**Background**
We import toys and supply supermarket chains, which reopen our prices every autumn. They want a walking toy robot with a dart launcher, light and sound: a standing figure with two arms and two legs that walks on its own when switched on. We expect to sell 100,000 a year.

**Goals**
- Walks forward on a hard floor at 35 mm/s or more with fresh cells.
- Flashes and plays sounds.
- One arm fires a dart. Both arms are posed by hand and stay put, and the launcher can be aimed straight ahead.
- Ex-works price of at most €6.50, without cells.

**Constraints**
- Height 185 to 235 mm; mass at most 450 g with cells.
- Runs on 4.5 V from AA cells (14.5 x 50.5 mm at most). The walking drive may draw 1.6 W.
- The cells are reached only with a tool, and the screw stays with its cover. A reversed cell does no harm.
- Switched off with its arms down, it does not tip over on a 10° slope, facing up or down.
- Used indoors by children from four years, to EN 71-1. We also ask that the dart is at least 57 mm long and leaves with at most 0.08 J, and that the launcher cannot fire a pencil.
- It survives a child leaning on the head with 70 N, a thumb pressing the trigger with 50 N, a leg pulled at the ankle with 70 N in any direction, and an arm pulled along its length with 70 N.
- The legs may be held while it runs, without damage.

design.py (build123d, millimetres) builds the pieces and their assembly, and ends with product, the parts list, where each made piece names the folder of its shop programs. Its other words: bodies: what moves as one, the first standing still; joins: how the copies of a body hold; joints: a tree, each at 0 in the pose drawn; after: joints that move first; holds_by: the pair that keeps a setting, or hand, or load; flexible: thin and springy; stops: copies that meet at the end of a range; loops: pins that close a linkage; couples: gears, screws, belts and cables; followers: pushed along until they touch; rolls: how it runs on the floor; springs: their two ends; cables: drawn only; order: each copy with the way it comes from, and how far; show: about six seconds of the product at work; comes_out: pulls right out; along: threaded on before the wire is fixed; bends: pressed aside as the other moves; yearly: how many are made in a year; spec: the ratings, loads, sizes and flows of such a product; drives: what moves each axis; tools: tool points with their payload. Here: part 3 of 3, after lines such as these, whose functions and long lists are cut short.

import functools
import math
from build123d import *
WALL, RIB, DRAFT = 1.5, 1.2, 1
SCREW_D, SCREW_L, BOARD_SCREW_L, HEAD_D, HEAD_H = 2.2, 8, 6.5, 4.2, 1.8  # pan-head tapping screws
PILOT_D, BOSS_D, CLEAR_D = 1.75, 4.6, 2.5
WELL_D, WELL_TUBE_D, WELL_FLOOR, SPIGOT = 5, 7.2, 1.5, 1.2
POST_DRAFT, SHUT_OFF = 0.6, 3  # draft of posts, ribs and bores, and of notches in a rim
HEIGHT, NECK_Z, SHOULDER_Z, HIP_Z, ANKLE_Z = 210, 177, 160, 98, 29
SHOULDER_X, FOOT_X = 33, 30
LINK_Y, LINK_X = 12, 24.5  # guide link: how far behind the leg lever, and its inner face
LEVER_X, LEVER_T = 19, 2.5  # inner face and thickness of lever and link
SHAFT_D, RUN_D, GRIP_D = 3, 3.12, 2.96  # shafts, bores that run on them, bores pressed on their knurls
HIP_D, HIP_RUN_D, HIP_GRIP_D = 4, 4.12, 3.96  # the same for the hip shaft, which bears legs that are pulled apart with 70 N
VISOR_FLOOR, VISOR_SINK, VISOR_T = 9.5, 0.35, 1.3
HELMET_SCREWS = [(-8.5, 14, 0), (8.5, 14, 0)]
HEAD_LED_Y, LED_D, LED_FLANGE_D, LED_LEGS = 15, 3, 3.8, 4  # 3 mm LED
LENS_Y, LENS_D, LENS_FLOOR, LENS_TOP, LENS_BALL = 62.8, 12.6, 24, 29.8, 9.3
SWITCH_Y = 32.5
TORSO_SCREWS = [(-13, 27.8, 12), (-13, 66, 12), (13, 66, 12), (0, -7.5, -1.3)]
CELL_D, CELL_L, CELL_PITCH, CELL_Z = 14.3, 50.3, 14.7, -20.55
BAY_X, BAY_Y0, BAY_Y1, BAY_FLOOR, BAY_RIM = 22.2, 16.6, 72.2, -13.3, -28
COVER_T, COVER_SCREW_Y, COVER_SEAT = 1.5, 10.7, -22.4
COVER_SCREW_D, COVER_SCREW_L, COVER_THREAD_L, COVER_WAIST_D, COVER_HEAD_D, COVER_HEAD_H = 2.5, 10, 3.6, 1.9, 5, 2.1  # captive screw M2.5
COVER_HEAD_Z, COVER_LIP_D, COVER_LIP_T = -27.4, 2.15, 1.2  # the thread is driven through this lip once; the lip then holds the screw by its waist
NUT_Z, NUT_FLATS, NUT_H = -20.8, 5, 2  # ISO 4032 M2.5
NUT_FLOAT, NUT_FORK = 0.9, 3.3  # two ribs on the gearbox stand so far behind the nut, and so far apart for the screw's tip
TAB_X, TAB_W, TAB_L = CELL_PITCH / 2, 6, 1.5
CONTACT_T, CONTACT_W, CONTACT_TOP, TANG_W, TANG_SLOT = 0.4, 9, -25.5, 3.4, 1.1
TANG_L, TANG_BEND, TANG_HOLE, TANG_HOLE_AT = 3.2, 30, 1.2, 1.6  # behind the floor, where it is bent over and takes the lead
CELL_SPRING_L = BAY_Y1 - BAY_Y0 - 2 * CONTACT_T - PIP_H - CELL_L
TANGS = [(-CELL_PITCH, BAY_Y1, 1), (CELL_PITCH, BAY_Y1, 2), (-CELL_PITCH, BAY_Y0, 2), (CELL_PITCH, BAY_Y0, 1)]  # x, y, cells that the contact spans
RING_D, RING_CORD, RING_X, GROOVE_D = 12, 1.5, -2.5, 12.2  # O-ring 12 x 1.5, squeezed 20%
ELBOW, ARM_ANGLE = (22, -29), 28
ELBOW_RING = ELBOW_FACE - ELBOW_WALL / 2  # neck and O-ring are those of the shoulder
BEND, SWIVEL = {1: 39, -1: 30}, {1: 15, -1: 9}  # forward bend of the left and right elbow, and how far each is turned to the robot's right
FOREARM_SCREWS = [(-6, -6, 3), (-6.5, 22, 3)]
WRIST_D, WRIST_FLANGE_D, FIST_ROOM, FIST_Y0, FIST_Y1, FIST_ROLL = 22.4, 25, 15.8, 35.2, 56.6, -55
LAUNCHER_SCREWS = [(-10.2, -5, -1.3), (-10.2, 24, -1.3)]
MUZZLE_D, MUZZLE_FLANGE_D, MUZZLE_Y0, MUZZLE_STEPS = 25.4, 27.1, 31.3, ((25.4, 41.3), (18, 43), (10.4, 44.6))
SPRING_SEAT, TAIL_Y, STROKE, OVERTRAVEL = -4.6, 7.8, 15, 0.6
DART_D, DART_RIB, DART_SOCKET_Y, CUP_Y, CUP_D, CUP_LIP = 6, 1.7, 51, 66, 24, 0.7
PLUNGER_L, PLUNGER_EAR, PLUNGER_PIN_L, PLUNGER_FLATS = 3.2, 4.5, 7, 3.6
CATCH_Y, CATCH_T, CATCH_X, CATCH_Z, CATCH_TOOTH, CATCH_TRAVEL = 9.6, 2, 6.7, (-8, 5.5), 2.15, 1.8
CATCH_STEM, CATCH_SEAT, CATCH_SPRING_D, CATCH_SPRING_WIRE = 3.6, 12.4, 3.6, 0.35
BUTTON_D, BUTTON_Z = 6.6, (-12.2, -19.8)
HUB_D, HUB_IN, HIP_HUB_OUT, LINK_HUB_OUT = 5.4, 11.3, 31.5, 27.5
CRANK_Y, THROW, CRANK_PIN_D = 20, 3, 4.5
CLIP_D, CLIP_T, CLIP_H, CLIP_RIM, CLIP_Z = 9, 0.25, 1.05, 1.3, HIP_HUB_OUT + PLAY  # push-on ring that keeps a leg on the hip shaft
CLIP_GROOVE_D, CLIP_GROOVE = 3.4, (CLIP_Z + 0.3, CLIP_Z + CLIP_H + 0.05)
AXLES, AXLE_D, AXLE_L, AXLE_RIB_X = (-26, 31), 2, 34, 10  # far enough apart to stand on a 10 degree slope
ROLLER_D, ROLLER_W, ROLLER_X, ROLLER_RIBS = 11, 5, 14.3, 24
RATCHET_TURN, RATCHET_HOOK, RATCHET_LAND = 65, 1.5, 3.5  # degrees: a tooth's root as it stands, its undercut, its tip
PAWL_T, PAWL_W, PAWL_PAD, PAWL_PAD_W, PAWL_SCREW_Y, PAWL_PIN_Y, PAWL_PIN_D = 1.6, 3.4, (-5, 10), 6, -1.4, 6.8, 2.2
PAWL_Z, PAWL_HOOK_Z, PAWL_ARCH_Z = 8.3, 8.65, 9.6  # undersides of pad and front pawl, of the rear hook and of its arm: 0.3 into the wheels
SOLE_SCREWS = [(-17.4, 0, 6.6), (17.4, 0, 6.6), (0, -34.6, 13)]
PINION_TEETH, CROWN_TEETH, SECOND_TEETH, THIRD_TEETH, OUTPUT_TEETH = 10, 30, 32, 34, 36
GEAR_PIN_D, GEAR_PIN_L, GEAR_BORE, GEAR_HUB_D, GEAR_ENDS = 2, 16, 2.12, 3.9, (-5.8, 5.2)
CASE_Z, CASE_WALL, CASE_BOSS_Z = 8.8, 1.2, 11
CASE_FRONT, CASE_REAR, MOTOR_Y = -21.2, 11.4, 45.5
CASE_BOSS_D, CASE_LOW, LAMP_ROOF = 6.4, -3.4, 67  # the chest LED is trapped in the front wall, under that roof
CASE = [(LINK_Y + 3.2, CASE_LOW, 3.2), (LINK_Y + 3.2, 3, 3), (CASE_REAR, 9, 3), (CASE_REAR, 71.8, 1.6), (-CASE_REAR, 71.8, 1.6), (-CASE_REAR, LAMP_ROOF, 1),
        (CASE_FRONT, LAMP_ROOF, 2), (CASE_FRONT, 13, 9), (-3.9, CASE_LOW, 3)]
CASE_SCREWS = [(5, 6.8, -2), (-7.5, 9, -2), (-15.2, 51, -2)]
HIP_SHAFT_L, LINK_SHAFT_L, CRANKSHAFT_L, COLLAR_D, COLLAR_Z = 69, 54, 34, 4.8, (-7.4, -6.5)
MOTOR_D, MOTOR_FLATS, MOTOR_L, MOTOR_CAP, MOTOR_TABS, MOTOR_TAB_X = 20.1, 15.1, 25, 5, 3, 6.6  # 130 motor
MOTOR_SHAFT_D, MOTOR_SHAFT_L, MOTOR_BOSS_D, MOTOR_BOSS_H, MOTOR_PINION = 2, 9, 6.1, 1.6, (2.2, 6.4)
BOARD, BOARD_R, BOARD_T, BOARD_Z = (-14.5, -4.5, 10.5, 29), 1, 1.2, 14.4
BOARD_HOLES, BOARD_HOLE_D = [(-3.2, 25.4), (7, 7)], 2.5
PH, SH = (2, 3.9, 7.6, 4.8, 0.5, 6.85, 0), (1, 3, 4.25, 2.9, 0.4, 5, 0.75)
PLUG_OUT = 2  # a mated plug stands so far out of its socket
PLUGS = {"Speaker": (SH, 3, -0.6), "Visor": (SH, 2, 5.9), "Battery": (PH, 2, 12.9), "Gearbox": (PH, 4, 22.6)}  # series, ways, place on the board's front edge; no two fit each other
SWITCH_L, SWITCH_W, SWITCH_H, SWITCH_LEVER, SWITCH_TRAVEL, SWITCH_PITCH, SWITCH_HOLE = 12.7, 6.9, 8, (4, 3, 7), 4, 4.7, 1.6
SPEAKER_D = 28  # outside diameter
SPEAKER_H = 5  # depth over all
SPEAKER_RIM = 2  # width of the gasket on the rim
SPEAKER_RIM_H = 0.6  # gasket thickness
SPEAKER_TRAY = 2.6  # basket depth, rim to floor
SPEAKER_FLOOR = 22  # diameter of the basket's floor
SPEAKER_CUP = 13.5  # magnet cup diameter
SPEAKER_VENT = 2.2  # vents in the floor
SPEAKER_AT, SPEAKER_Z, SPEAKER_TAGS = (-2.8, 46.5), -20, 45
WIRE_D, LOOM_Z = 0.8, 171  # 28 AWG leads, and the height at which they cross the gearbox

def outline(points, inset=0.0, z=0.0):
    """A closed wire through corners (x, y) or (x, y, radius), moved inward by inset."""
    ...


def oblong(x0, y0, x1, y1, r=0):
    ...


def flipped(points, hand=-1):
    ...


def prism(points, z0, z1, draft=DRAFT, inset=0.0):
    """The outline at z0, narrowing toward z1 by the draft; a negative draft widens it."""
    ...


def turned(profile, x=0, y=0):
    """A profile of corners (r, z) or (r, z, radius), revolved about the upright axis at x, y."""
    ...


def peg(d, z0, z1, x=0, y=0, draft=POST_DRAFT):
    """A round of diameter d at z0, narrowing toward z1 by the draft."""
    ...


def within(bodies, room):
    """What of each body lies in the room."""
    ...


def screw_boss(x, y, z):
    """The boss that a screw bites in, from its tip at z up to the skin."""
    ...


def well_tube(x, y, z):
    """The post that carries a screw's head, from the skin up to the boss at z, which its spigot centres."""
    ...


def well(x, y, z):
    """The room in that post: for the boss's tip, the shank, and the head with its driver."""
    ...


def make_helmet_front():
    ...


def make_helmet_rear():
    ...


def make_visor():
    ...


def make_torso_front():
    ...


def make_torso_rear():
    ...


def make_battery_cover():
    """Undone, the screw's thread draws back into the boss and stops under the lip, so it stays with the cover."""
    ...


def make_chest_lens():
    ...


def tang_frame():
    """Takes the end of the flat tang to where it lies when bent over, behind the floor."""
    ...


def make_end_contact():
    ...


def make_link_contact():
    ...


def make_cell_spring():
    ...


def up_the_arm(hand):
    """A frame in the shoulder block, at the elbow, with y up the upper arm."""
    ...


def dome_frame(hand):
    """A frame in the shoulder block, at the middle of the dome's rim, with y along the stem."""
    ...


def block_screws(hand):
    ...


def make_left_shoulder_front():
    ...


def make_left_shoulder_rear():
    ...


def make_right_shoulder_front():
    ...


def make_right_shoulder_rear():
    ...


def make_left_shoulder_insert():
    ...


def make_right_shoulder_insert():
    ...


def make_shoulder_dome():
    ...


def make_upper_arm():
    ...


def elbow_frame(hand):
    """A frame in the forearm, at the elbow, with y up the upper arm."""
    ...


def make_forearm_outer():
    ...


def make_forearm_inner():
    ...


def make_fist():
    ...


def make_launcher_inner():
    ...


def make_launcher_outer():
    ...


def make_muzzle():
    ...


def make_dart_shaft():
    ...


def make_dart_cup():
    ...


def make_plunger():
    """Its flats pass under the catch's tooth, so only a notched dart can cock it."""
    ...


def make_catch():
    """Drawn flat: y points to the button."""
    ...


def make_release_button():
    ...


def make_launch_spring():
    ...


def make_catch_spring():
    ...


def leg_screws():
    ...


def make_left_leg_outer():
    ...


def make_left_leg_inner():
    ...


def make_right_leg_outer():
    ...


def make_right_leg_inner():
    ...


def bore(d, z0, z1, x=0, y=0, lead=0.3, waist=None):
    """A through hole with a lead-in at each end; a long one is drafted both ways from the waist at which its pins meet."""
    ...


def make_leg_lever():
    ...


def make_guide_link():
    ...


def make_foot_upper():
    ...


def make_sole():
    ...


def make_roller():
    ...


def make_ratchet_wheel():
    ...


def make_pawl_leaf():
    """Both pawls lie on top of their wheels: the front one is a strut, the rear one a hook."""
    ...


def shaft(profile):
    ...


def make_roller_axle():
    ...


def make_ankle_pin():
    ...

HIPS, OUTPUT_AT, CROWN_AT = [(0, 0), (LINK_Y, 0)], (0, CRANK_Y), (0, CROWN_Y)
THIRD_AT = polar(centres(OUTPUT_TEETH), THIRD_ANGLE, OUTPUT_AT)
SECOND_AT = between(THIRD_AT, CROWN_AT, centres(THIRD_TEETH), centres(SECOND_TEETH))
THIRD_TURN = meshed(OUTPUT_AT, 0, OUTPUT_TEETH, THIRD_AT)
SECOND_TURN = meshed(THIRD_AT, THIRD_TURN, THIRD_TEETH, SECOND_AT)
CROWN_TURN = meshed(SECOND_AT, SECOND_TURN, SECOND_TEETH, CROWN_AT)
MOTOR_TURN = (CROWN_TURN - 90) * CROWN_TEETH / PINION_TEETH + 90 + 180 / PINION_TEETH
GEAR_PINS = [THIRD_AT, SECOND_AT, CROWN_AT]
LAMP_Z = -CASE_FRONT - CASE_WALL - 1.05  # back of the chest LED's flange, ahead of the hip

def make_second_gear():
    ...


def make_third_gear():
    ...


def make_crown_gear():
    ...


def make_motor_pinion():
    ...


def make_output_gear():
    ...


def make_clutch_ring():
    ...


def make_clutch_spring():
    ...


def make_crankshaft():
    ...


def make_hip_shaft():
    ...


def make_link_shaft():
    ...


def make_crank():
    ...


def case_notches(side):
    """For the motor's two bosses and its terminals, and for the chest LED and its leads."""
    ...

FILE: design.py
def case_half(side):
    inner, pivots = CASE_Z - CASE_WALL, list(zip(HIPS, (CASE_BOSS_D, HUB_D), (HIP_GRIP_D, GRIP_D)))
    with BuildPart() as half:
        add(prism(CASE, 0, side * CASE_Z))
        add(prism(CASE, -side, side * inner, DRAFT, CASE_WALL - 0.02), mode=Mode.SUBTRACT)
        add(prism(oblong(-5.5, MOTOR_Y - RIB, CASE_REAR - 0.6, MOTOR_Y - 0.1), 0, side * (inner + 0.3), -POST_DRAFT))  # the motor stands on this
        add(prism(oblong(-LAMP_Z, LENS_Y - 3, 1 - LAMP_Z, LAMP_ROOF - 0.6), 0, side * (inner + 0.3), -POST_DRAFT))  # backs the LED's flange
        fork = [COVER_SCREW_Y + way * (NUT_FORK + RIB) / 2 for way in (1, -1)]  # keeps the battery cover's nut in its pocket
        add([prism(oblong(CASE_REAR - CASE_WALL / 2, y - RIB / 2, -NUT_Z - NUT_H - NUT_FLOAT, y + RIB / 2), 0, side * inner, POST_DRAFT) for y in fork])
        add([peg(boss - 0.2, 0, side * (inner + 0.3), *at, -POST_DRAFT) for at, boss, _ in pivots])
        add([peg(boss, side * CASE_Z, side * CASE_BOSS_Z, *at) for at, boss, _ in (*pivots, (OUTPUT_AT, CASE_BOSS_D, RUN_D))])
        add([peg(4.2, GEAR_ENDS[side > 0] + 0.2 * side, side * (CASE_Z + 0.25), *at, -POST_DRAFT) for at in GEAR_PINS])
        posts = [(screw_boss if side > 0 else well_tube)(*s) for s in CASE_SCREWS]
        add(within(posts, prism(CASE, -side * 4, side * (inner + 0.3), 0, 0.6)))
        holes = [peg(GEAR_PIN_D + 0.06, side * 3, side * (GEAR_PIN_L / 2 + 0.1), *at, 0) for at in GEAR_PINS]
        if side > 0:
            stands = [(x, y + SWITCH_Y) for x, y in BOARD_HOLES]
            add([peg(BOSS_D, BOARD_Z, CASE_Z, *at, -DRAFT) for at in stands])
            holes += [peg(PILOT_D, BOARD_Z + 0.1, CASE_Z - 0.3, *at) for at in stands]
        holes += [bore(d, *sorted((side * z, side * CASE_BOSS_Z)), *at, 0.2) for d, z, at in (*((grip, inner - 1, at) for at, _, grip in pivots), (RUN_D, inner, OUTPUT_AT))]
        holes += [peg(grip + 0.45, side * (inner - 1), -side, *at, -POST_DRAFT) for at, _, grip in pivots]
        add(holes + case_notches(side) + [well(*s) for s in CASE_SCREWS if side < 0], mode=Mode.SUBTRACT)
    return half.part


def make_gearbox_left():
    return case_half(1)


def make_gearbox_right():
    return case_half(-1)


def make_board():
    with BuildPart() as board:
        with BuildSketch():
            add(Face(outline(oblong(*BOARD, BOARD_R))))
            with Locations(*BOARD_HOLES):
                Circle(BOARD_HOLE_D / 2, mode=Mode.SUBTRACT)
            with GridLocations(SWITCH_PITCH, 0, 3, 1):
                Circle(SWITCH_HOLE / 2, mode=Mode.SUBTRACT)
        extrude(amount=BOARD_T)
    return board.part


# ---------------------------------------------------------------- bought parts

def make_screw(length=SCREW_L):
    r = SCREW_D / 2
    return shaft([(0, -length), (0.2, -length), (r, 0.8 * SCREW_D - length), (r, 0), (HEAD_D / 2, 0), (HEAD_D / 2, 1.05), (1.4, HEAD_H), (0, HEAD_H)])


def make_board_screw():
    return make_screw(BOARD_SCREW_L)


def make_cover_screw():
    r, waist, head, thread = COVER_SCREW_D / 2, COVER_WAIST_D / 2, COVER_HEAD_D / 2, COVER_THREAD_L - COVER_SCREW_L
    return shaft([(0, -COVER_SCREW_L), (waist, -COVER_SCREW_L), (r, 0.3 - COVER_SCREW_L), (r, thread), (waist, thread), (waist, 0), (head, 0), (head, 0.95), (1.45, COVER_HEAD_H), (0, COVER_HEAD_H)])


def make_cover_nut():
    with BuildPart() as nut:
        with BuildSketch():
            RegularPolygon(NUT_FLATS / 2, 6, major_radius=False)
            Circle(COVER_SCREW_D / 2, mode=Mode.SUBTRACT)
        extrude(amount=NUT_H)
    return nut.part


def make_hip_ring():
    """A flat rim with six teeth, which spring into the shaft's groove."""
    rim, bite = CLIP_D / 2 - CLIP_RIM, CLIP_GROOVE_D / 2
    with BuildPart() as ring:
        add(turned([(CLIP_D / 2, 0), (CLIP_D / 2, CLIP_T), (rim + 0.05, CLIP_T), (bite, CLIP_H), (bite, CLIP_H - CLIP_T), (rim, 0)]))
        with PolarLocations(0, 3):
            Box(2 * rim - 0.2, 0.5, 3 * CLIP_H, mode=Mode.SUBTRACT)
    return ring.part


def plug_size(name):
    """Width, length and height of the part of a plug that lies in its socket."""
    (pitch, margin, _, high, wall, long, _), ways, _ = PLUGS[name]
    return pitch * (ways - 1) + margin - 2 * wall, long - PLUG_OUT, high - 2 * wall


def socket(name):
    """Its mouth is at the origin and opens toward -x; its pins and its key are left out"""
    (pitch, margin, deep, high, wall, *_), ways, _ = PLUGS[name]
    wide, long, thick = plug_size(name)
    with BuildPart() as housing:
        Box(deep, pitch * (ways - 1) + margin, high, align=(Align.MIN, Align.CENTER, Align.MIN))
        with Locations((0, 0, wall)):
            Box(long, wide, thick, align=(Align.MIN, Align.CENTER, Align.MIN), mode=Mode.SUBTRACT)
    return housing.part


def plug(name):
    (wide, long, thick), wall = plug_size(name), PLUGS[name][0][4]
    with BuildPart() as housing:
        with Locations((-PLUG_OUT, 0, wall)):
            Box(long + PLUG_OUT, wide + 0.04, thick, align=(Align.MIN, Align.CENTER, Align.MIN))  # its friction lock, drawn as a tight width
            Box(PLUG_OUT / 2, wide + 2 * wall, thick + wall, align=(Align.MIN, Align.CENTER, Align.MIN))  # grip
    return housing.part


def make_speaker_socket():
    return socket("Speaker")


def make_speaker_plug():
    return plug("Speaker")


def make_visor_socket():
    return socket("Visor")


def make_visor_plug():
    return plug("Visor")


def make_battery_socket():
    return socket("Battery")


def make_battery_plug():
    return plug("Battery")


def make_gearbox_socket():
    return socket("Gearbox")


def make_gearbox_plug():
    return plug("Gearbox")


def make_gear_pin():
    r = GEAR_PIN_D / 2
    return shaft([(0, 0), (r - 0.2, 0), (r, 0.2), (r, GEAR_PIN_L - 0.2), (r - 0.2, GEAR_PIN_L), (0, GEAR_PIN_L)])


def make_friction_ring():
    with BuildPart() as ring:
        Torus((RING_D + RING_CORD) / 2, RING_CORD / 2)
    return ring.part


def make_cell():
    r, can = CELL_D / 2, CELL_L - 1.2
    return shaft([(0, 0), (r - 0.4, 0), (r, 0.5), (r, can - 0.5), (r - 0.4, can), (2.55, can), (2.55, CELL_L), (0, CELL_L)])


def make_led():
    with BuildPart() as led:
        add(turned([(0, 0), (LED_FLANGE_D / 2, 0), (LED_FLANGE_D / 2, 1), (LED_D / 2, 1), (LED_D / 2, 5.15, LED_D / 2 - 0.1), (0, 5.15)]))
        with Locations((-1.25, 0, 0), (1.25, 0, 0)):
            Box(0.5, 0.5, LED_LEGS, align=(Align.CENTER, Align.CENTER, Align.MAX))
    return led.part


def make_motor():
    with BuildPart() as motor:
        for less, top, length in ((0, 0, MOTOR_L - MOTOR_CAP), (1, MOTOR_CAP - MOTOR_L, MOTOR_CAP)):  # can, then end cap
            with BuildSketch(Plane.XY.offset(top)):
                Circle((MOTOR_D - less) / 2)
                Rectangle(MOTOR_D + 1, MOTOR_FLATS - less, mode=Mode.INTERSECT)
            extrude(amount=-length)
        fillet(motor.faces().sort_by(Axis.Z)[-1].edges(), 0.9)
        add([peg(MOTOR_BOSS_D, 0, MOTOR_BOSS_H, draft=0), peg(MOTOR_BOSS_D, -MOTOR_L, -MOTOR_L - MOTOR_TABS / 2, draft=0)])
        Cylinder(MOTOR_SHAFT_D / 2 + 0.02, 2 * MOTOR_BOSS_H + 2, mode=Mode.SUBTRACT)
        with Locations((-MOTOR_TAB_X, 0, -MOTOR_L), (MOTOR_TAB_X, 0, -MOTOR_L)):
            Box(0.4, 2, MOTOR_TABS, align=(Align.CENTER, Align.CENTER, Align.MAX))
    return motor.part


def make_motor_shaft():
    # Its end is knurled for the pinion, and drawn plain
    r, inside = MOTOR_SHAFT_D / 2, -MOTOR_BOSS_H - 0.9
    return shaft([(0, inside), (r, inside), (r, MOTOR_SHAFT_L - 0.2), (r - 0.2, MOTOR_SHAFT_L), (0, MOTOR_SHAFT_L)])


def make_switch():
    long, wide, _ = SWITCH_LEVER
    with BuildPart() as body:
        with Locations((0, 0, SWITCH_H / 2)):
            Box(SWITCH_L - 0.4, SWITCH_W - 0.4, SWITCH_H)
        with Locations((0, 0, SWITCH_H / 2 + 0.4)):
            Box(SWITCH_L, SWITCH_W, SWITCH_H - 0.8)
        with Locations((0, 0, SWITCH_H)):
            Box(long + SWITCH_TRAVEL + 0.2, wide + 0.2, 2, mode=Mode.SUBTRACT)
        with Locations(*[(k * SWITCH_PITCH, 0, -1.2) for k in (-1, 0, 1)]):
            Box(1.2, 0.4, 4)
    return body.part


def make_switch_lever():
    long, wide, high = SWITCH_LEVER
    with BuildPart() as lever:
        with Locations((-SWITCH_TRAVEL / 2, 0, SWITCH_H - 0.95)):
            Box(long, wide, high + 0.95, align=(Align.CENTER, Align.CENTER, Align.MIN))
    return lever.part


def make_speaker_basket():
    a, b, g = SPEAKER_D / 2 - SPEAKER_RIM - 0.8, SPEAKER_FLOOR / 2, -SPEAKER_RIM_H
    with BuildPart() as basket:
        with BuildSketch(Plane.XZ):  # 0.5 mm sheet, pressed to a tray with a flat rim
            with BuildLine():
                Polyline((0, -SPEAKER_TRAY), (b, -SPEAKER_TRAY), (a, g), (SPEAKER_D / 2, g), (SPEAKER_D / 2, g - 0.5), (a + 0.5, g - 0.5), (b + 0.4, -SPEAKER_TRAY - 0.5), (0, -SPEAKER_TRAY - 0.5), close=True)
            make_face()
        revolve(axis=Axis.Z)
        with PolarLocations((SPEAKER_CUP + SPEAKER_FLOOR) / 4, 6):
            Cylinder(SPEAKER_VENT / 2, 100, mode=Mode.SUBTRACT)
        with Locations((0, 0, -SPEAKER_H)):
            Cylinder(SPEAKER_CUP / 2, SPEAKER_H - SPEAKER_TRAY, align=(Align.CENTER, Align.CENTER, Align.MIN))  # the magnet in its cup
        fillet(basket.edges().group_by(Axis.Z)[0], 0.5)
    return basket.part


def make_speaker_cone():
    a, g, c = SPEAKER_D / 2 - SPEAKER_RIM, -SPEAKER_RIM_H, SPEAKER_CUP * 0.36
    roll, low = 0.07 * SPEAKER_D, -SPEAKER_TRAY + 0.6
    with BuildPart() as cone:
        with BuildSketch(Plane.XZ):  # rim, roll, cone and dome: one curve drawn twice, 0.25 mm apart
            with BuildLine():
                for up in (0, 0.25):
                    Line((a - 0.02, g + up), (a - 0.8, g + up))
                    ThreePointArc((a - 0.8, g + up), (a - 0.8 - roll / 2, g + up + 0.1 * roll), (a - 0.8 - roll, g + up))
                    Line((a - 0.8 - roll, g + up), (c, low + up))
                    ThreePointArc((c, low + up), (c / 2, low + up + 0.19 * c), (0, low + up + 0.25 * c))
                Line((a - 0.02, g), (a - 0.02, g + 0.25))
                Line((0, low + 0.25 * c), (0, low + 0.25 * c + 0.25))
            make_face()
        revolve(axis=Axis.Z)
    return cone.part


def make_speaker_gasket():
    with BuildPart() as gasket:
        Cylinder(SPEAKER_D / 2, SPEAKER_RIM_H, align=(Align.CENTER, Align.CENTER, Align.MAX))
        Cylinder(SPEAKER_D / 2 - SPEAKER_RIM, SPEAKER_RIM_H, align=(Align.CENTER, Align.CENTER, Align.MAX), mode=Mode.SUBTRACT)
    return gasket.part


def make_speaker_terminals():
    wide = (SPEAKER_FLOOR - SPEAKER_CUP) / 2 - 0.6
    with BuildPart() as terminals:
        with Locations((0, -(SPEAKER_FLOOR + SPEAKER_CUP) / 4, -SPEAKER_TRAY - 0.5)):
            Box(SPEAKER_CUP * 0.38, wide, 0.6, align=(Align.CENTER, Align.CENTER, Align.MAX))
        with Locations((-SPEAKER_CUP * 0.1, -(SPEAKER_FLOOR + SPEAKER_CUP) / 4, -SPEAKER_TRAY - 1.1), (SPEAKER_CUP * 0.1, -(SPEAKER_FLOOR + SPEAKER_CUP) / 4, -SPEAKER_TRAY - 1.1)):
            Cylinder(min(wide, SPEAKER_CUP * 0.2) * 0.4, 0.2, align=(Align.CENTER, Align.CENTER, Align.MAX))  # solder
    return terminals.part


# ---------------------------------------------------------------- where everything stands

HANDS = (1, -1)
FRONT, SIDE, ALONG_Y, OVER = Plane.XZ.location, Plane.YZ.location, Rot(-90, 0, 0), Rot(180, 0, 0)
TORSO, DRIVE, HEAD = Pos(0, 0, HIP_Z) * FRONT, Pos(0, 0, HIP_Z) * SIDE, Pos(0, 0, NECK_Z) * FRONT
SHOULDER = {hand: Pos(hand * SHOULDER_X, 0, SHOULDER_Z) * FRONT for hand in HANDS}
UPPER_ARM = {hand: SHOULDER[hand] * up_the_arm(hand) for hand in HANDS}
FOREARM = {hand: UPPER_ARM[hand] * Rot(0, 90 - SWIVEL[hand], 0) * elbow_frame(hand).inverse() for hand in HANDS}
LAUNCHER = FOREARM[-1]
LEG_SIDE = {1: DRIVE, -1: DRIVE * Rot(0, 180, 0)}
FOOT = {hand: Pos(hand * FOOT_X, 0, 0) for hand in HANDS}
AXLE = [FOOT[hand] * Pos(0, y, ROLLER_D / 2) * SIDE for hand in HANDS for y in AXLES]
CRANK = DRIVE * Pos(*OUTPUT_AT)
MOTOR = DRIVE * Pos(0, MOTOR_Y) * Rot(90, 0, 0)
PCB = DRIVE * Pos(0, SWITCH_Y, BOARD_Z)
SPEAKER = DRIVE * Pos(*SPEAKER_AT, SPEAKER_Z) * Rot(0, 0, SPEAKER_TAGS) * OVER
LAMPS = [HEAD * Pos(0, HEAD_LED_Y, VISOR_FLOOR - WALL - 1), TORSO * Pos(0, LENS_Y, LAMP_Z)]
SOCKET = {name: PCB * Pos(BOARD[0] + series[6], y, BOARD_T) for name, (series, _, y) in PLUGS.items()}
BUTTON = LAUNCHER * Pos(0, CATCH_Y + CATCH_T / 2)

def bay_end(x, y):
    """On the end wall of the bay at y, with z into the bay and y up from its floor."""
    return TORSO * Pos(x, y, BAY_FLOOR) * (Rot(90, 0, 0) * Rot(0, 0, 180) if y > SWITCH_Y else ALONG_Y)


CELL_FOOT = [bay_end(k * CELL_PITCH, BAY_Y1 if k == 0 else BAY_Y0) * Pos(0, BAY_FLOOR - CELL_Z, CONTACT_T) for k in (-1, 0, 1)]


def from_wells(frame, screws):
    return [frame * Pos(x, y, z - WELL_FLOOR) * OVER for x, y, z in screws]


SCREWS = {
    "gearbox": from_wells(DRIVE, CASE_SCREWS),
    "torso": from_wells(TORSO, TORSO_SCREWS),
    "left shoulder": from_wells(SHOULDER[1], block_screws(1)),
    "right shoulder": from_wells(SHOULDER[-1], block_screws(-1)),
    "helmet": from_wells(HEAD, HELMET_SCREWS),
    **{f"{side} pawl": [FOOT[hand] * Pos(0, PAWL_SCREW_Y, PAWL_Z + PAWL_T)] for hand, side in zip(HANDS, ("left", "right"))},
    "forearm": from_wells(FOREARM[1], FOREARM_SCREWS),
    "launcher": from_wells(LAUNCHER, LAUNCHER_SCREWS),
    "left leg": from_wells(DRIVE, leg_screws()),
    "right leg": from_wells(LEG_SIDE[-1], flipped(leg_screws())),
    "left foot": from_wells(FOOT[1], SOLE_SCREWS),
    "right foot": from_wells(FOOT[-1], SOLE_SCREWS),
}

if __name__ == "__main__":
    screw, board_screw = make_screw(), make_board_screw()
    gear_pin, ring, cell, led = make_gear_pin(), make_friction_ring(), make_cell(), make_led()
    end_contact, link_contact, cell_spring = make_end_contact(), make_link_contact(), make_cell_spring()
    dome, upper_arm, crank, hip_ring, lever, link = make_shoulder_dome(), make_upper_arm(), make_crank(), make_hip_ring(), make_leg_lever(), make_guide_link()
    foot_upper, sole, ankle_pin, axle = make_foot_upper(), make_sole(), make_ankle_pin(), make_roller_axle()
    roller, ratchet, pawl = make_roller(), make_ratchet_wheel(), make_pawl_leaf()
    assembly = Compound(children=[
        TORSO * make_torso_rear(),  # Torso rear-1
        TORSO * make_torso_front(),  # Torso front-1
        TORSO * Pos(0, LENS_Y, LENS_FLOOR) * make_chest_lens(),  # Chest lens-1
        TORSO * make_battery_cover(),  # Battery cover-1
        TORSO * Pos(0, COVER_SCREW_Y, COVER_HEAD_Z) * OVER * make_cover_screw(),  # Cover screw-1
        TORSO * Pos(0, COVER_SCREW_Y, NUT_Z) * make_cover_nut(),  # Cover nut-1
        *[bay_end(x, y) * end_contact for x, y, cells in TANGS if cells == 1],  # End contact
        *[bay_end(x, y) * link_contact for x, y, cells in TANGS if cells == 2],  # Link contact
        *[place * cell_spring for place in CELL_FOOT],  # Cell spring
        *[place * Pos(0, 0, CELL_SPRING_L) * cell for place in CELL_FOOT],  # Cell
        HEAD * make_helmet_front(),  # Helmet front-1
        HEAD * make_helmet_rear(),  # Helmet rear-1
        HEAD * make_visor(),  # Visor-1
        *[place * led for place in LAMPS],  # LED
        DRIVE * make_gearbox_left(),  # Gearbox left-1
        DRIVE * make_gearbox_right(),  # Gearbox right-1
        MOTOR * make_motor(),  # Motor-1
        MOTOR * make_motor_shaft(),  # Motor shaft-1
        MOTOR * Rot(0, 0, MOTOR_TURN) * make_motor_pinion(),  # Motor pinion-1
        DRIVE * Pos(*CROWN_AT) * Rot(0, 0, CROWN_TURN) * make_crown_gear(),  # Crown gear-1
        DRIVE * Pos(*SECOND_AT) * Rot(0, 0, SECOND_TURN) * make_second_gear(),  # Second gear-1
        DRIVE * Pos(*THIRD_AT) * Rot(0, 0, THIRD_TURN) * make_third_gear(),  # Third gear-1
        *[DRIVE * Pos(x, y, -GEAR_PIN_L / 2) * gear_pin for x, y in GEAR_PINS],  # Gear pin
        CRANK * make_output_gear(),  # Output gear-1
        CRANK * make_clutch_ring(),  # Clutch ring-1
        CRANK * Pos(0, 0, COLLAR_Z[1]) * make_clutch_spring(),  # Clutch spring-1
        CRANK * make_crankshaft(),  # Crankshaft-1
        *[place * crank for place in (CRANK, CRANK * OVER)],  # Crank
        DRIVE * make_hip_shaft(),  # Hip shaft-1
        DRIVE * Pos(LINK_Y, 0) * make_link_shaft(),  # Link shaft-1
        *[LEG_SIDE[hand] * Pos(0, 0, CLIP_Z) * hip_ring for hand in HANDS],  # Hip ring
        PCB * make_board(),  # Board-1
        PCB * Pos(0, 0, BOARD_T) * make_switch(),  # Power switch-1
        PCB * Pos(0, 0, BOARD_T) * make_switch_lever(),  # Switch lever-1
        *[PCB * Pos(x, y, BOARD_T) * board_screw for x, y in BOARD_HOLES],  # Board screw
        SOCKET["Speaker"] * make_speaker_socket(),  # Speaker socket-1
        SOCKET["Speaker"] * make_speaker_plug(),  # Speaker plug-1
        SOCKET["Visor"] * make_visor_socket(),  # Visor socket-1
        SOCKET["Visor"] * make_visor_plug(),  # Visor plug-1
        SOCKET["Battery"] * make_battery_socket(),  # Battery socket-1
        SOCKET["Battery"] * make_battery_plug(),  # Battery plug-1
        SOCKET["Gearbox"] * make_gearbox_socket(),  # Gearbox socket-1
        SOCKET["Gearbox"] * make_gearbox_plug(),  # Gearbox plug-1
        SPEAKER * make_speaker_basket(),  # Speaker basket-1
        SPEAKER * make_speaker_cone(),  # Speaker cone-1
        SPEAKER * make_speaker_gasket(),  # Speaker gasket-1
        SPEAKER * make_speaker_terminals(),  # Speaker terminals-1
        SHOULDER[1] * make_left_shoulder_front(),  # Left shoulder front-1
        SHOULDER[1] * make_left_shoulder_rear(),  # Left shoulder rear-1
        SHOULDER[1] * make_left_shoulder_insert(),  # Left shoulder insert-1
        SHOULDER[-1] * make_right_shoulder_front(),  # Right shoulder front-1
        SHOULDER[-1] * make_right_shoulder_rear(),  # Right shoulder rear-1
        SHOULDER[-1] * make_right_shoulder_insert(),  # Right shoulder insert-1
        *[SHOULDER[hand] * Pos(hand * RING_X, 0) * Rot(0, 90, 0) * ring for hand in HANDS],  # Friction ring
        *[UPPER_ARM[hand] * Pos(0, ELBOW_RING) * ALONG_Y * ring for hand in HANDS],  # Friction ring
        *[SHOULDER[hand] * dome_frame(hand) * ALONG_Y * dome for hand in HANDS],  # Shoulder dome
        *[UPPER_ARM[hand] * upper_arm for hand in HANDS],  # Upper arm
        FOREARM[1] * make_forearm_outer(),  # Forearm outer-1
        FOREARM[1] * make_forearm_inner(),  # Forearm inner-1
        FOREARM[1] * Rot(0, FIST_ROLL, 0) * make_fist(),  # Fist-1
        LAUNCHER * make_launcher_outer(),  # Launcher outer-1
        LAUNCHER * make_launcher_inner(),  # Launcher inner-1
        LAUNCHER * ALONG_Y * make_muzzle(),  # Muzzle-1
        LAUNCHER * Pos(0, SPRING_SEAT) * ALONG_Y * make_launch_spring(),  # Launch spring-1
        LAUNCHER * Pos(0, TAIL_Y) * ALONG_Y * make_plunger(),  # Plunger-1
        LAUNCHER * Pos(0, CATCH_Y) * ALONG_Y * make_catch(),  # Catch-1
        BUTTON * Pos(0, 0, CATCH_Z[1]) * make_catch_spring(),  # Catch spring-1
        BUTTON * Pos(0, 0, BUTTON_Z[0]) * OVER * make_release_button(),  # Release button-1
        LAUNCHER * make_dart_shaft(),  # Dart shaft-1
        LAUNCHER * Pos(0, DART_SOCKET_Y) * ALONG_Y * make_dart_cup(),  # Dart cup-1
        DRIVE * make_left_leg_outer(),  # Left leg outer-1
        DRIVE * make_left_leg_inner(),  # Left leg inner-1
        DRIVE * make_right_leg_outer(),  # Right leg outer-1
        DRIVE * make_right_leg_inner(),  # Right leg inner-1
        *[LEG_SIDE[hand] * lever for hand in HANDS],  # Leg lever
        *[Pos(0, LINK_Y, 0) * LEG_SIDE[hand] * link for hand in HANDS],  # Guide link
        *[FOOT[hand] * foot_upper for hand in HANDS],  # Foot upper
        *[FOOT[hand] * sole for hand in HANDS],  # Sole
        *[FOOT[hand] * pawl for hand in HANDS],  # Pawl leaf
        *[FOOT[hand] * Pos(0, y, ANKLE_Z) * SIDE * ankle_pin for hand in HANDS for y in (0, LINK_Y)],  # Ankle pin
        *[place * axle for place in AXLE],  # Roller axle
        *[place * Rot(0, 0, RATCHET_TURN) * ratchet for place in AXLE],  # Ratchet wheel
        *[place * Pos(0, 0, x) * roller for place in AXLE for x in (-ROLLER_X, ROLLER_X)],  # Roller
        *[place * screw for places in SCREWS.values() for place in places],  # Screw
    ])


# ---------------------------------------------------------------- the product

X, Y, Z = [1, 0, 0], [0, 1, 0], [0, 0, 1]
WHITE, BLACK, SMOKED, GREY, NATURAL = "#f2f2f0 plastic", "#232120 plastic", "#2b2724 plastic, translucent", "#9c9ea0 plastic", "#ebe8dc plastic"
POM, PIN_STEEL, HIP_STEEL = "acetal (POM)", "cold-heading steel C10C", "bolt steel 23MnB4"
MOTOR_NAME, SWITCH_NAME = "small brushed DC motor 130, 4.5 V, 9500 rpm, knurled shaft", "slide switch SPDT, 12.7 x 6.9, 4 mm travel, lever 7"
SPEAKER_NAME = "small loudspeaker 28 x 5, 32 ohm, 0.25 W"


def at(frame, x=0, y=0, z=0):
    return [round(v, 3) for v in (frame * Pos(x, y, z)).position]


def way(frame, x=0, y=0, z=0):
    return [round(v, 5) for v in (frame * Pos(x, y, z)).position - frame.position]


def against(direction):
    return [-v for v in direction]


def made(material, finish, *names, **more):
    return {name: {"folder": name.lower().replace(" ", "_"), "material": material, "finish": finish, **more} for name in names}


def screws(*places):
    numbers = [place for place, frames in SCREWS.items() for _ in frames]
    return [f"Screw-{k}" for k, place in enumerate(numbers, 1) if place in places]


def put(*copies, come=None, travel=30, **more):
    return {"put": list(copies), **({"from": come, "travel": travel} if come else {}), **more}


def group(name, *steps):
    return {"group": name, "steps": list(steps)}


SIDES = [(1, "left", 1), (-1, "right", 2)]
WHEELS = [(f"{side} {end} axle", side, 2 * n - 1 + k) for _, side, n in SIDES for k, end in enumerate(("front", "rear"))]
SWING = round(math.degrees(math.asin(THROW / CRANK_Y)), 2)
AIM, PRESS = way(LAUNCHER, 0, 1, 0), way(LAUNCHER, 0, 0, 1)
AHEAD = round(SWIVEL[-1] + math.degrees(math.asin(math.tan(math.radians(ARM_ANGLE)) / math.tan(math.radians(BEND[-1])))))  # the swivel at which the launcher fires straight ahead


def axle_steps(k):
    return group(f"axle {k}", put(f"Roller axle-{k}"), put(f"Ratchet wheel-{k}", come=X), put(f"Roller-{2 * k - 1}", come=against(X)), put(f"Roller-{2 * k}", come=X))


def leg_steps(hand, side, n):
    out, shell = [hand, 0, 0], side.capitalize() + " leg"
    return group(f"{side} leg", put(f"Sole-{n}"), axle_steps(2 * n - 1), put(f"@axle {2 * n - 1}", come=Z), axle_steps(2 * n), put(f"@axle {2 * n}", come=Z),
                 put(f"Pawl leaf-{n}", come=Z), put(*screws(f"{side} pawl"), come=Z),
                 put(f"Foot upper-{n}", come=Z, travel=45), put(*screws(f"{side} foot"), come=against(Z)),
                 put(f"Guide link-{n}", path=[[0, -LINK_Y / 2, 0], [0, 0, 30]]), put(f"Leg lever-{n}", come=Z), put(f"Ankle pin-{2 * n - 1}", f"Ankle pin-{2 * n}", come=out, travel=45),
                 put(f"{shell} inner-1", come=against(out), travel=40),
                 group(f"{side} thigh", put(f"{shell} outer-1"), put(f"Hip ring-{n}", come=against(out))), put(f"@{side} thigh", come=out, travel=45), put(*screws(f"{side} leg"), come=against(out)))


def shoulder_steps(hand, side, n, forearm):
    block = side.capitalize() + " shoulder"
    return group(f"{side} arm", put(f"{block} front-1"), put(f"{block} insert-1", come=against(Y)), forearm, put("@" + forearm["group"], come=Y, travel=80),
                 put(f"{block} rear-1", come=Y, travel=50), put(*screws(f"{side} shoulder"), come=Y),
                 put(f"Shoulder dome-{n}", come=way(SHOULDER[hand] * dome_frame(hand), 0, 1, 0)),
                 put(f"Friction ring-{n}", in_place="opened"))  # the closed O-rings are stretched over flange and collar


def upper_arm_steps(n):
    return group(f"upper arm {n}", put(f"Upper arm-{n}"), put(f"Friction ring-{n + 2}", in_place="opened"))


def plugged(name):
    return put(f"{name} plug-1", come=against(Y), travel=20)


INWARD = way(FOREARM[1], 0, 0, -1)
FOREARM_STEPS = group("forearm", put("Forearm outer-1"), upper_arm_steps(1), put("@upper arm 1", come=INWARD), put("Fist-1", come=INWARD),
                      put("Forearm inner-1", come=INWARD), put(*screws("forearm"), come=INWARD))
# The launcher is built empty, in its outer half. Plunger, spring and catch are threaded together and laid in with the plunger at the front of its stroke, where the spring has 0.3 N;
# the catch spring stands free on its pin until the inner half closes on it. The dart, loaded last, cocks it.
LAUNCHER_STEPS = group("launcher", put("Launcher outer-1"), put("Release button-1", come=PRESS),
                       group("striker", put("Plunger-1"), put("Launch spring-1", come=against(AIM)), put("Catch-1", come=AIM)), put("@striker", come=PRESS),
                       put("Catch spring-1", come=PRESS), put("Muzzle-1", come=PRESS), upper_arm_steps(2), put("@upper arm 2", come=PRESS),
                       put("Launcher inner-1", come=PRESS), put(*screws("launcher"), come=against(PRESS)))
DRIVE_STEPS = group(
    "drive", put("Gearbox right-1"), put("Gear pin-1", "Gear pin-2", "Gear pin-3", come=X), put("Second gear-1", come=X), put("Third gear-1", come=X),
    group("crankshaft", put("Crankshaft-1"), put("Clutch spring-1", come=X), put("Output gear-1", come=X), put("Clutch ring-1", come=X)), put("@crankshaft", come=X),
    group("motor", put("Motor-1", "Motor shaft-1"), put("Motor pinion-1", come=against(Z))), put("@motor", come=X), put("LED-2", come=X), put("Crown gear-1", come=X),
    put("Gearbox left-1", come=X), put(*screws("gearbox"), come=against(X)), put("Hip shaft-1", "Link shaft-1", come=X, travel=50),
    put("Crank-1", come=X), put("Crank-2", come=against(X)),
    group("board", put("Board-1"), put("Power switch-1", "Switch lever-1", come=X), put(*(f"{name} socket-1" for name in PLUGS), come=X)),
    put("@board", come=X), put("Board screw-1", "Board screw-2", come=X), plugged("Gearbox"),
    leg_steps(*SIDES[0]), put("@left leg", come=X, travel=40), leg_steps(*SIDES[1]), put("@right leg", come=against(X), travel=40))


def lead(colour, name, way_number, *points):
    """A lead from its terminal, by these points, into the back of its plug."""
    (pitch, _, _, high, *_), ways, _ = PLUGS[name]
    x, y, z = at(SOCKET[name], -PLUG_OUT, pitch * ((ways + 1) / 2 - way_number), high / 2)
    turn = math.copysign(2.6, points[-1][2] - z)
    return {"d": WIRE_D, "finish": f"{colour} plastic", "through": [["torso", [round(v, 2) for v in p]] for p in (*points, (x, y - 2.7, z + turn), (x, y - 1.8, z + turn / 4), (x, y, z))]}


def pairs(k):
    """The first (k = 1) or second lead of the motor, the two LEDs and the speaker. Those that are plugged in the open torso have a loop of slack."""
    leg, colour, second = 1.25 * k, "red" if k > 0 else "black", k < 0
    return [lead(colour, "Gearbox", 1 + second, at(MOTOR, k * MOTOR_TAB_X, 0, 0.5 - MOTOR_L - MOTOR_TABS), (7, 4.5 * k, LOOM_Z), (16, 3 * k - 3, LOOM_Z - 0.6), (19.5 + k / 2, -12, 168), (19 + k / 2, -18.4, 163)),
            lead(colour, "Gearbox", 3 + second, at(LAMPS[1], leg, 0, -LED_LEGS), (leg, -13.6, 162.2), (leg, -13.6, 166), (leg + 4, k / 2 - 15.4, 168.8), (14, k / 2 - 16.5, 168.2), (17.4, k / 2 - 19.8, 163)),
            lead(colour, "Visor", 1 + second, at(LAMPS[0], leg, 0, -LED_LEGS), (leg, 0.5, 188), (leg, 0.5, 179), (leg + 1.5, -1.5, 173.4), (9, k / 2 - 6.5, LOOM_Z + 0.8), (21, k / 2 - 8, 169),
                 (24.5, k / 2 - 12, 160), (25, k / 2 - 7, 149), (24, k / 2 - 13, 144), (19.5, k / 2 - 18.6, 143)),
            lead("yellow", "Speaker", 1 + 2 * second, at(SPEAKER, leg, -(SPEAKER_FLOOR + SPEAKER_CUP) / 4, -SPEAKER_TRAY - 1.3), (-13, k / 2 - 11.5, 153), (-10.4, k / 2 - 16, 158), (-9.7, k / 2 - 17.5, 164.4),
                 (-7.8, k / 2 - 18, 166.8), (7.8, k / 2 - 18.5, 166.8), (9.7, k / 2 - 19, 164.4), (10.6, k / 2 - 19, 158), (12, k / 2 - 16, 148), (13, k / 2 - 19, 138))]


TANG = [at(bay_end(x, y) * tang_frame(), 0, -WALL - TANG_HOLE_AT, CONTACT_T / 2) for x, y, cells in TANGS if cells == 1]

product = {
    "name": "Walking toy robot with dart launcher",
    "yearly": 100000,
    "pieces": {
        **made("ABS", WHITE, "Torso front", "Torso rear", "Battery cover", "Helmet front", "Helmet rear", "Left shoulder front", "Left shoulder rear", "Right shoulder front",
               "Right shoulder rear", "Shoulder dome", "Forearm outer", "Forearm inner", "Launcher outer", "Launcher inner", "Release button", "Left leg outer", "Left leg inner",
               "Right leg outer", "Right leg inner", "Foot upper", "Sole"),
        **made("ABS", BLACK, "Muzzle"),
        **made(POM, BLACK, "Gearbox left", "Gearbox right"),
        **made("PVC", BLACK, "Fist"),
        **made("ABS", GREY, "Upper arm", "Dart shaft"),
        **made("PC", SMOKED, "Visor", "Chest lens", "Left shoulder insert", "Right shoulder insert"),
        **made(POM, NATURAL, "Motor pinion", "Crown gear", "Second gear", "Third gear", "Output gear", "Clutch ring", "Crank", "Leg lever", "Guide link", "Ratchet wheel", "Plunger", "Catch"),
        **made(POM, NATURAL, "Pawl leaf", flexible=True),
        **made("TPE", "#d9232e plastic", "Dart cup"),  # an SEBS overmoulding grade that bonds to ABS
        **made("TPE", "#3a3a3a rubber", "Roller"),
        **made(PIN_STEEL, "nickel", "Link shaft", "Ankle pin", "Roller axle"),
        **made(HIP_STEEL, "nickel", "Hip shaft", "Crankshaft"),
        **made("brass C260", "nickel", "End contact", "Link contact", set=True),
        **made("spring steel", "nickel", "Cell spring"),
        **made("spring steel", "steel", "Launch spring", "Catch spring", "Clutch spring"),
        **made("FR4", "green", "Board"),
        "Motor": {"bought": MOTOR_NAME, "material": "steel", "finish": "zinc steel", "grams": 16.6},
        "Motor shaft": {"bought": MOTOR_NAME, "material": "steel", "finish": "steel", "grams": 0.27},
        "Power switch": {"bought": SWITCH_NAME, "material": "zinc steel", "finish": "zinc steel", "grams": 1.54},
        "Switch lever": {"bought": SWITCH_NAME, "material": "pom", "finish": "black plastic", "grams": 0.3},
        "Speaker basket": {"bought": SPEAKER_NAME, "material": "zinc steel", "finish": "zinc steel", "grams": 5.2},
        "Speaker cone": {"bought": SPEAKER_NAME, "material": "paper or polyester film", "finish": "black", "grams": 0.16, "flexible": True},
        "Speaker gasket": {"bought": SPEAKER_NAME, "material": "grey board", "finish": "grey", "grams": 0.08},
        "Speaker terminals": {"bought": SPEAKER_NAME, "material": "epoxy board with solder pads", "finish": "green", "grams": 0.03},
        **{f"{name} {part}": {"bought": f"JST {'PH' if series == PH else 'SH'} {kind}, {ways} ways", "material": "PA6", "finish": "white plastic"}
           for name, (series, ways, _) in PLUGS.items() for part, kind in (("socket", "side-entry board socket"), ("plug", "plug with crimp contacts"))},
        "Hip ring": {"bought": f"push-on retaining ring for a {HIP_D} mm shaft, {CLIP_D} x {CLIP_T}", "material": "spring steel", "finish": "blackened steel", "flexible": True},
        "Cover screw": {"bought": f"captive pan head screw M{COVER_SCREW_D}x{COVER_SCREW_L}, cross recess, waisted shank", "material": "steel", "finish": "zinc steel",
                        "threads": [{"male": True, "d": COVER_SCREW_D, "pitch": 0.45, "from": [0, 0, COVER_THREAD_L - COVER_SCREW_L], "to": [0, 0, -COVER_SCREW_L]}]},
        "Cover nut": {"bought": f"ISO4032 M{COVER_SCREW_D}"},
        "LED": {"bought": "LED 3", "finish": "red"},
        "Cell": {"bought": "CELL AA", "grams": 23},
        "Friction ring": {"bought": f"ORING {RING_D}x{RING_CORD}"},
        "Gear pin": {"bought": f"ISO2338 {GEAR_PIN_D}x{GEAR_PIN_L}"},
        "Screw": {"bought": f"TAPPING {SCREW_D}x{SCREW_L}"},
        "Board screw": {"bought": f"TAPPING {SCREW_D}x{BOARD_SCREW_L}"},
    },
    "bodies": {
        "torso": ["Torso rear-1", "Torso front-1"],
        "crank": ["Crankshaft-1", "Output gear-1", "Clutch ring-1", "Clutch spring-1", "Crank-1", "Crank-2"],
        "third gear": ["Third gear-1"], "second gear": ["Second gear-1"], "crown gear": ["Crown gear-1"], "rotor": ["Motor shaft-1", "Motor pinion-1"],
        **{f"{side} leg": [f"Leg lever-{n}", f"{side.capitalize()} leg outer-1", f"{side.capitalize()} leg inner-1", *screws(f"{side} leg")] for _, side, n in SIDES},
        **{f"{side} link": [f"Guide link-{n}"] for _, side, n in SIDES},
        **{f"{side} foot": [f"Foot upper-{n}", f"Sole-{n}", f"Pawl leaf-{n}", f"Ankle pin-{2 * n - 1}", f"Ankle pin-{2 * n}", *screws(f"{side} foot", f"{side} pawl")] for _, side, n in SIDES},
        **{name: [f"Roller axle-{k}", f"Ratchet wheel-{k}", f"Roller-{2 * k - 1}", f"Roller-{2 * k}"] for name, _, k in WHEELS},
        **{f"{side} arm": [*(f"{side.capitalize()} shoulder {part}-1" for part in ("front", "rear", "insert")), f"Shoulder dome-{n}", f"Upper arm-{n}",
                           f"Friction ring-{n}", f"Friction ring-{n + 2}", *screws(f"{side} shoulder")] for _, side, n in SIDES},
        "left forearm": ["Forearm outer-1", "Forearm inner-1", "Fist-1", *screws("forearm")],
        "right forearm": ["Launcher outer-1", "Launcher inner-1", "Muzzle-1", "Launch spring-1", "Catch spring-1", *screws("launcher")],
        "catch": ["Catch-1", "Release button-1"], "plunger": ["Plunger-1"], "dart": ["Dart shaft-1", "Dart cup-1"], "switch lever": ["Switch lever-1"],
    },
    "joins": [
        ["Visor-1", "Helmet front-1", "glue"], ["Chest lens-1", "Torso front-1", "glue"],
        ["LED-1", "Helmet front-1", "glue"], ["Speaker gasket-1", "Torso rear-1", "glue"], ["Power switch-1", "Board-1", "solder"], ["Cover nut-1", "Torso rear-1", "press"],
        *[join for name in PLUGS for join in ([f"{name} socket-1", "Board-1", "solder"], [f"{name} plug-1", f"{name} socket-1", "press"])],
        *[[f"{side.capitalize()} shoulder insert-1", f"{side.capitalize()} shoulder front-1", "glue"] for _, side, _ in SIDES],
        *[[f"Shoulder dome-{n}", f"{side.capitalize()} shoulder front-1", "glue"] for _, side, n in SIDES],
        *[[f"{kind} contact-{k}", "Torso rear-1", "stake"] for kind in ("End", "Link") for k in (1, 2)],
        ["Cell spring-1", "Link contact-2", "solder"], ["Cell spring-2", "Link contact-1", "solder"], ["Cell spring-3", "End contact-2", "solder"],
        ["Motor pinion-1", "Motor shaft-1", "press"], *[[hub, "Crankshaft-1", "press"] for hub in ("Clutch ring-1", "Crank-1", "Crank-2")],
        *[[pivot, f"Gearbox {side}-1", "press"] for pivot in ("Hip shaft-1", "Link shaft-1") for _, side, _ in SIDES],
        *[[f"Hip ring-{n}", "Hip shaft-1", "snap"] for _, _, n in SIDES],
        *[[f"Ankle pin-{2 * n - k}", f"Foot upper-{n}", "press"] for _, _, n in SIDES for k in (0, 1)],
        *[[wheel, f"Roller axle-{k}", "press"] for _, _, k in WHEELS for wheel in (f"Ratchet wheel-{k}", f"Roller-{2 * k - 1}", f"Roller-{2 * k}")],
        ["Release button-1", "Catch-1", "press"],  # a light press for assembly; in use its ears keep it in
        ["Dart cup-1", "Dart shaft-1", "overmould"],
    ],
    "joints": [
        {"name": "crank", "type": "hinge", "on": "torso", "moves": "crank", "at": at(CRANK), "axis": X},
        *[{"name": name, "type": "hinge", "on": "torso", "moves": name, "at": at(DRIVE, *spot), "axis": X} for name, spot in zip(("third gear", "second gear", "crown gear"), GEAR_PINS)],
        {"name": "rotor", "type": "hinge", "on": "torso", "moves": "rotor", "at": at(MOTOR), "axis": Z},
        *[joint for hand, side, n in SIDES for joint in (
            {"name": f"{side} hip", "type": "hinge", "on": "torso", "moves": f"{side} leg", "at": [hand * LEVER_X, 0, HIP_Z], "axis": X, "range": [-SWING, SWING]},
            {"name": f"{side} ankle", "type": "hinge", "on": f"{side} leg", "moves": f"{side} foot", "at": [hand * FOOT_X, 0, ANKLE_Z], "axis": X, "range": [-SWING, SWING]},
            {"name": f"{side} link", "type": "hinge", "on": "torso", "moves": f"{side} link", "at": [hand * LINK_X, LINK_Y, HIP_Z], "axis": X, "range": [-SWING, SWING]},
            {"name": f"{side} shoulder", "type": "hinge", "on": "torso", "moves": f"{side} arm", "at": [hand * (SHOULDER_X + RING_X), 0, SHOULDER_Z], "axis": against(X),
             "holds_by": [f"Friction ring-{n}", "Torso rear-1"]},
            {"name": f"{side} elbow", "type": "hinge", "on": f"{side} arm", "moves": f"{side} forearm", "at": at(UPPER_ARM[hand], 0, ELBOW_RING), "axis": way(UPPER_ARM[hand], 0, 1, 0),
             "after": {f"{side} shoulder": 90}, "holds_by": [f"Friction ring-{n + 2}", "Forearm outer-1" if hand > 0 else "Launcher outer-1"]})],
        *[{"name": name, "type": "hinge", "on": f"{side} foot", "moves": name, "at": at(AXLE[k - 1]), "axis": X} for name, side, k in WHEELS],
        {"name": "button", "type": "slide", "on": "right forearm", "moves": "catch", "at": at(BUTTON), "axis": PRESS, "range": [0, CATCH_TRAVEL]},
        {"name": "dart", "type": "slide", "on": "right forearm", "moves": "dart", "at": at(LAUNCHER, 0, MUZZLE_Y0), "axis": AIM, "range": [-OVERTRAVEL, 60], "comes_out": True,
         "after": {"button": CATCH_TRAVEL}, "holds_by": ["Catch-1", "Dart shaft-1"]},
        {"name": "plunger", "type": "slide", "on": "right forearm", "moves": "plunger", "at": at(LAUNCHER, 0, TAIL_Y), "axis": AIM, "range": [-OVERTRAVEL, STROKE], "after": {"button": CATCH_TRAVEL}},
        {"name": "power", "type": "slide", "on": "torso", "moves": "switch lever", "at": at(PCB, 0, 0, BOARD_T + SWITCH_H), "axis": Y, "range": [0, SWITCH_TRAVEL],
         "holds_by": ["Switch lever-1", "Power switch-1"]},
    ],
    "stops": [
        {"joint": "button", "at": 0, "between": ["Catch-1", "Launcher outer-1"]}, {"joint": "button", "at": CATCH_TRAVEL, "between": ["Catch-1", "Launcher inner-1"]},
        *[{"joint": "plunger", "at": end, "between": ["Plunger-1", "Launcher inner-1"]} for end in (-OVERTRAVEL, STROKE)],
    ],
    "loops": [loop for hand, side, _ in SIDES for loop in (
        {"between": [f"{side} leg", "crank"], "type": "slot", "at": [hand * LEVER_X, 0, HIP_Z + CRANK_Y + hand * THROW], "axis": X, "along": Z},
        {"between": [f"{side} link", f"{side} foot"], "at": [hand * FOOT_X, LINK_Y, ANKLE_Z], "axis": X})],
    "couples": [
        {"follows": "third gear", "drive": "crank", "ratio": -OUTPUT_TEETH / PINION_TEETH, "between": ["Third gear-1", "Output gear-1"]},
        {"follows": "second gear", "drive": "third gear", "ratio": -THIRD_TEETH / PINION_TEETH, "between": ["Second gear-1", "Third gear-1"]},
        {"follows": "crown gear", "drive": "second gear", "ratio": -SECOND_TEETH / PINION_TEETH, "between": ["Crown gear-1", "Second gear-1"]},
        {"follows": "rotor", "drive": "crown gear", "ratio": -CROWN_TEETH / PINION_TEETH, "between": ["Motor pinion-1", "Crown gear-1"]},
    ],
    "followers": [{"joint": "plunger", "between": ["Plunger-1", "Dart shaft-1"], "toward": 1}],
    "bends": [[f"Pawl leaf-{(k + 1) // 2}", f"Ratchet wheel-{k}"] for _, _, k in WHEELS],
    "springs": [
        {"copy": "Launch spring-1", "from": ["right forearm", at(LAUNCHER, 0, SPRING_SEAT)], "to": ["plunger", at(LAUNCHER, 0, TAIL_Y - PLUNGER_L)]},
        {"copy": "Catch spring-1", "from": ["right forearm", at(BUTTON, 0, 0, CATCH_SEAT)], "to": ["catch", at(BUTTON, 0, 0, CATCH_Z[1])]},
    ],
    # 0.5 mN m at 8,000 rpm through 117.5:1 at 60% gives 35 mN m at 68 rpm; the clutch slips at 70 mN m
    "drives": [{"joint": "crank", "by": ["Motor-1", "Motor shaft-1"], "rated": 0.035, "peak": 0.07, "speed": 408}],
    "tools": [{"on": "Muzzle-1", "at": at(LAUNCHER, 0, MUZZLE_STEPS[-1][1]), "payload_kg": 0.002}],
    # One rail: three AA cells, 4.5 V, 0.45 A at work, by the battery plug, a 0.75 A resettable fuse and a MOSFET against reversed cells to the slide switch, which cuts everything.
    # Motor (0.35 A walking, 1.2 A stalled): its own 0.5 A resettable fuse, which trips by 1 A, a low-side MOSFET with flyback diode and 100 nF, and a time-out; gearbox plug, ways 1 and 2.
    # LEDs: one NPN stage, 120 ohm each; chest LED by the gearbox plug, ways 3 and 4, visor LED by the visor plug. Speaker: NPN stage, speaker plug. No lead is tied to the torso's front.
    "cables": [
        lead("red", "Battery", 1, TANG[0], (-9, 9.2, LOOM_Z), (8, 9, LOOM_Z), (20, 7, 169), (23.5, 2, 160), (23.5, -6, 153), (23, -14, 152), (20, -18.6, 150.5)),
        lead("black", "Battery", 2, TANG[1], (17.5, 10.6, 121), (18, 11, 126.5), (22.6, 9.5, 133), (23.4, 4, 140), (23, -6, 139), (22.5, -14, 137.5), (19.5, -18.2, 138.5)),
        *pairs(1), *pairs(-1),
    ],
    "rolls": {"along": against(Y), "wheels": [[name, f"Roller-{2 * k - 1}", f"Roller-{2 * k}"] for name, _, k in WHEELS]},
    "order": [
        put("Torso rear-1"),
        *[step for contact, spring in (("Link contact-2", 1), ("Link contact-1", 2), ("End contact-2", 3)) for step in (
            group(contact.lower(), put(contact), put(f"Cell spring-{spring}", come=way(CELL_FOOT[spring - 1], 0, 0, 1))), put("@" + contact.lower(), come=Y))],
        put("End contact-1", come=Y), put("Cover nut-1", come=against(Y)), put(*(f"Speaker {part}-1" for part in ("basket", "cone", "gasket", "terminals")), come=against(Y), travel=40),
        DRIVE_STEPS, put("@drive", come=against(Y), travel=70), plugged("Battery"), plugged("Speaker"),
        shoulder_steps(*SIDES[0], FOREARM_STEPS), put("@left arm", come=against(Y), travel=60),
        shoulder_steps(*SIDES[1], LAUNCHER_STEPS), put("@right arm", come=against(Y), travel=60),
        group("head", put("Helmet front-1"), put("LED-1", come=Y), put("Visor-1", come=against(Y)), put("Helmet rear-1", come=Y), put(*screws("helmet"), come=Y)),
        put("@head", come=against(Y), travel=40), plugged("Visor"),
        group("chest", put("Torso front-1"), put("Chest lens-1", come=against(Y))), put("@chest", come=against(Y), travel=70),
        put(*screws("torso"), come=Y, travel=50), put("Cell-1", "Cell-2", "Cell-3", come=Y),
        put("Battery cover-1", path=[[0, 0, -TAB_L - 0.3], [0, 20, 0]]), put("Cover screw-1", come=Y),
        group("dart", put("Dart shaft-1"), put("Dart cup-1", come=AIM)),
        put("@dart", come=AIM, travel=45, aside={copy: [CATCH_TRAVEL * v for v in PRESS] for copy in ("Catch-1", "Release button-1")}),
    ],
    "show": [
        {"move": {"power": SWITCH_TRAVEL}, "light": True, "seconds": 0.4},
        {"move": {"crank": 1080, "roll": 114}, "seconds": 2.7, "steady": True},
        {"move": {"right shoulder": 80, "left shoulder": -30}, "seconds": 0.8},
        {"move": {"right elbow": AHEAD}, "seconds": 0.6},
        {"move": {"button": CATCH_TRAVEL}, "seconds": 0.3},
        {"move": {"dart": 60}, "seconds": 0.3},
        {"move": {"left shoulder": 100}, "seconds": 0.8},
        {"move": {"left elbow": -45}, "seconds": 0.5},
    ],
    "spec": {"grams": 330, "volts": 4.5, "watts": 1.6,
             "loads": [{"joint": "button", "newtons": 50}, {"on": "Helmet front-1", "newtons": 70, "way": [0, 0, -1], "at": [0, -1, HEIGHT - 0.5]}]},  # a child's thumb, and a child leaning on it
}
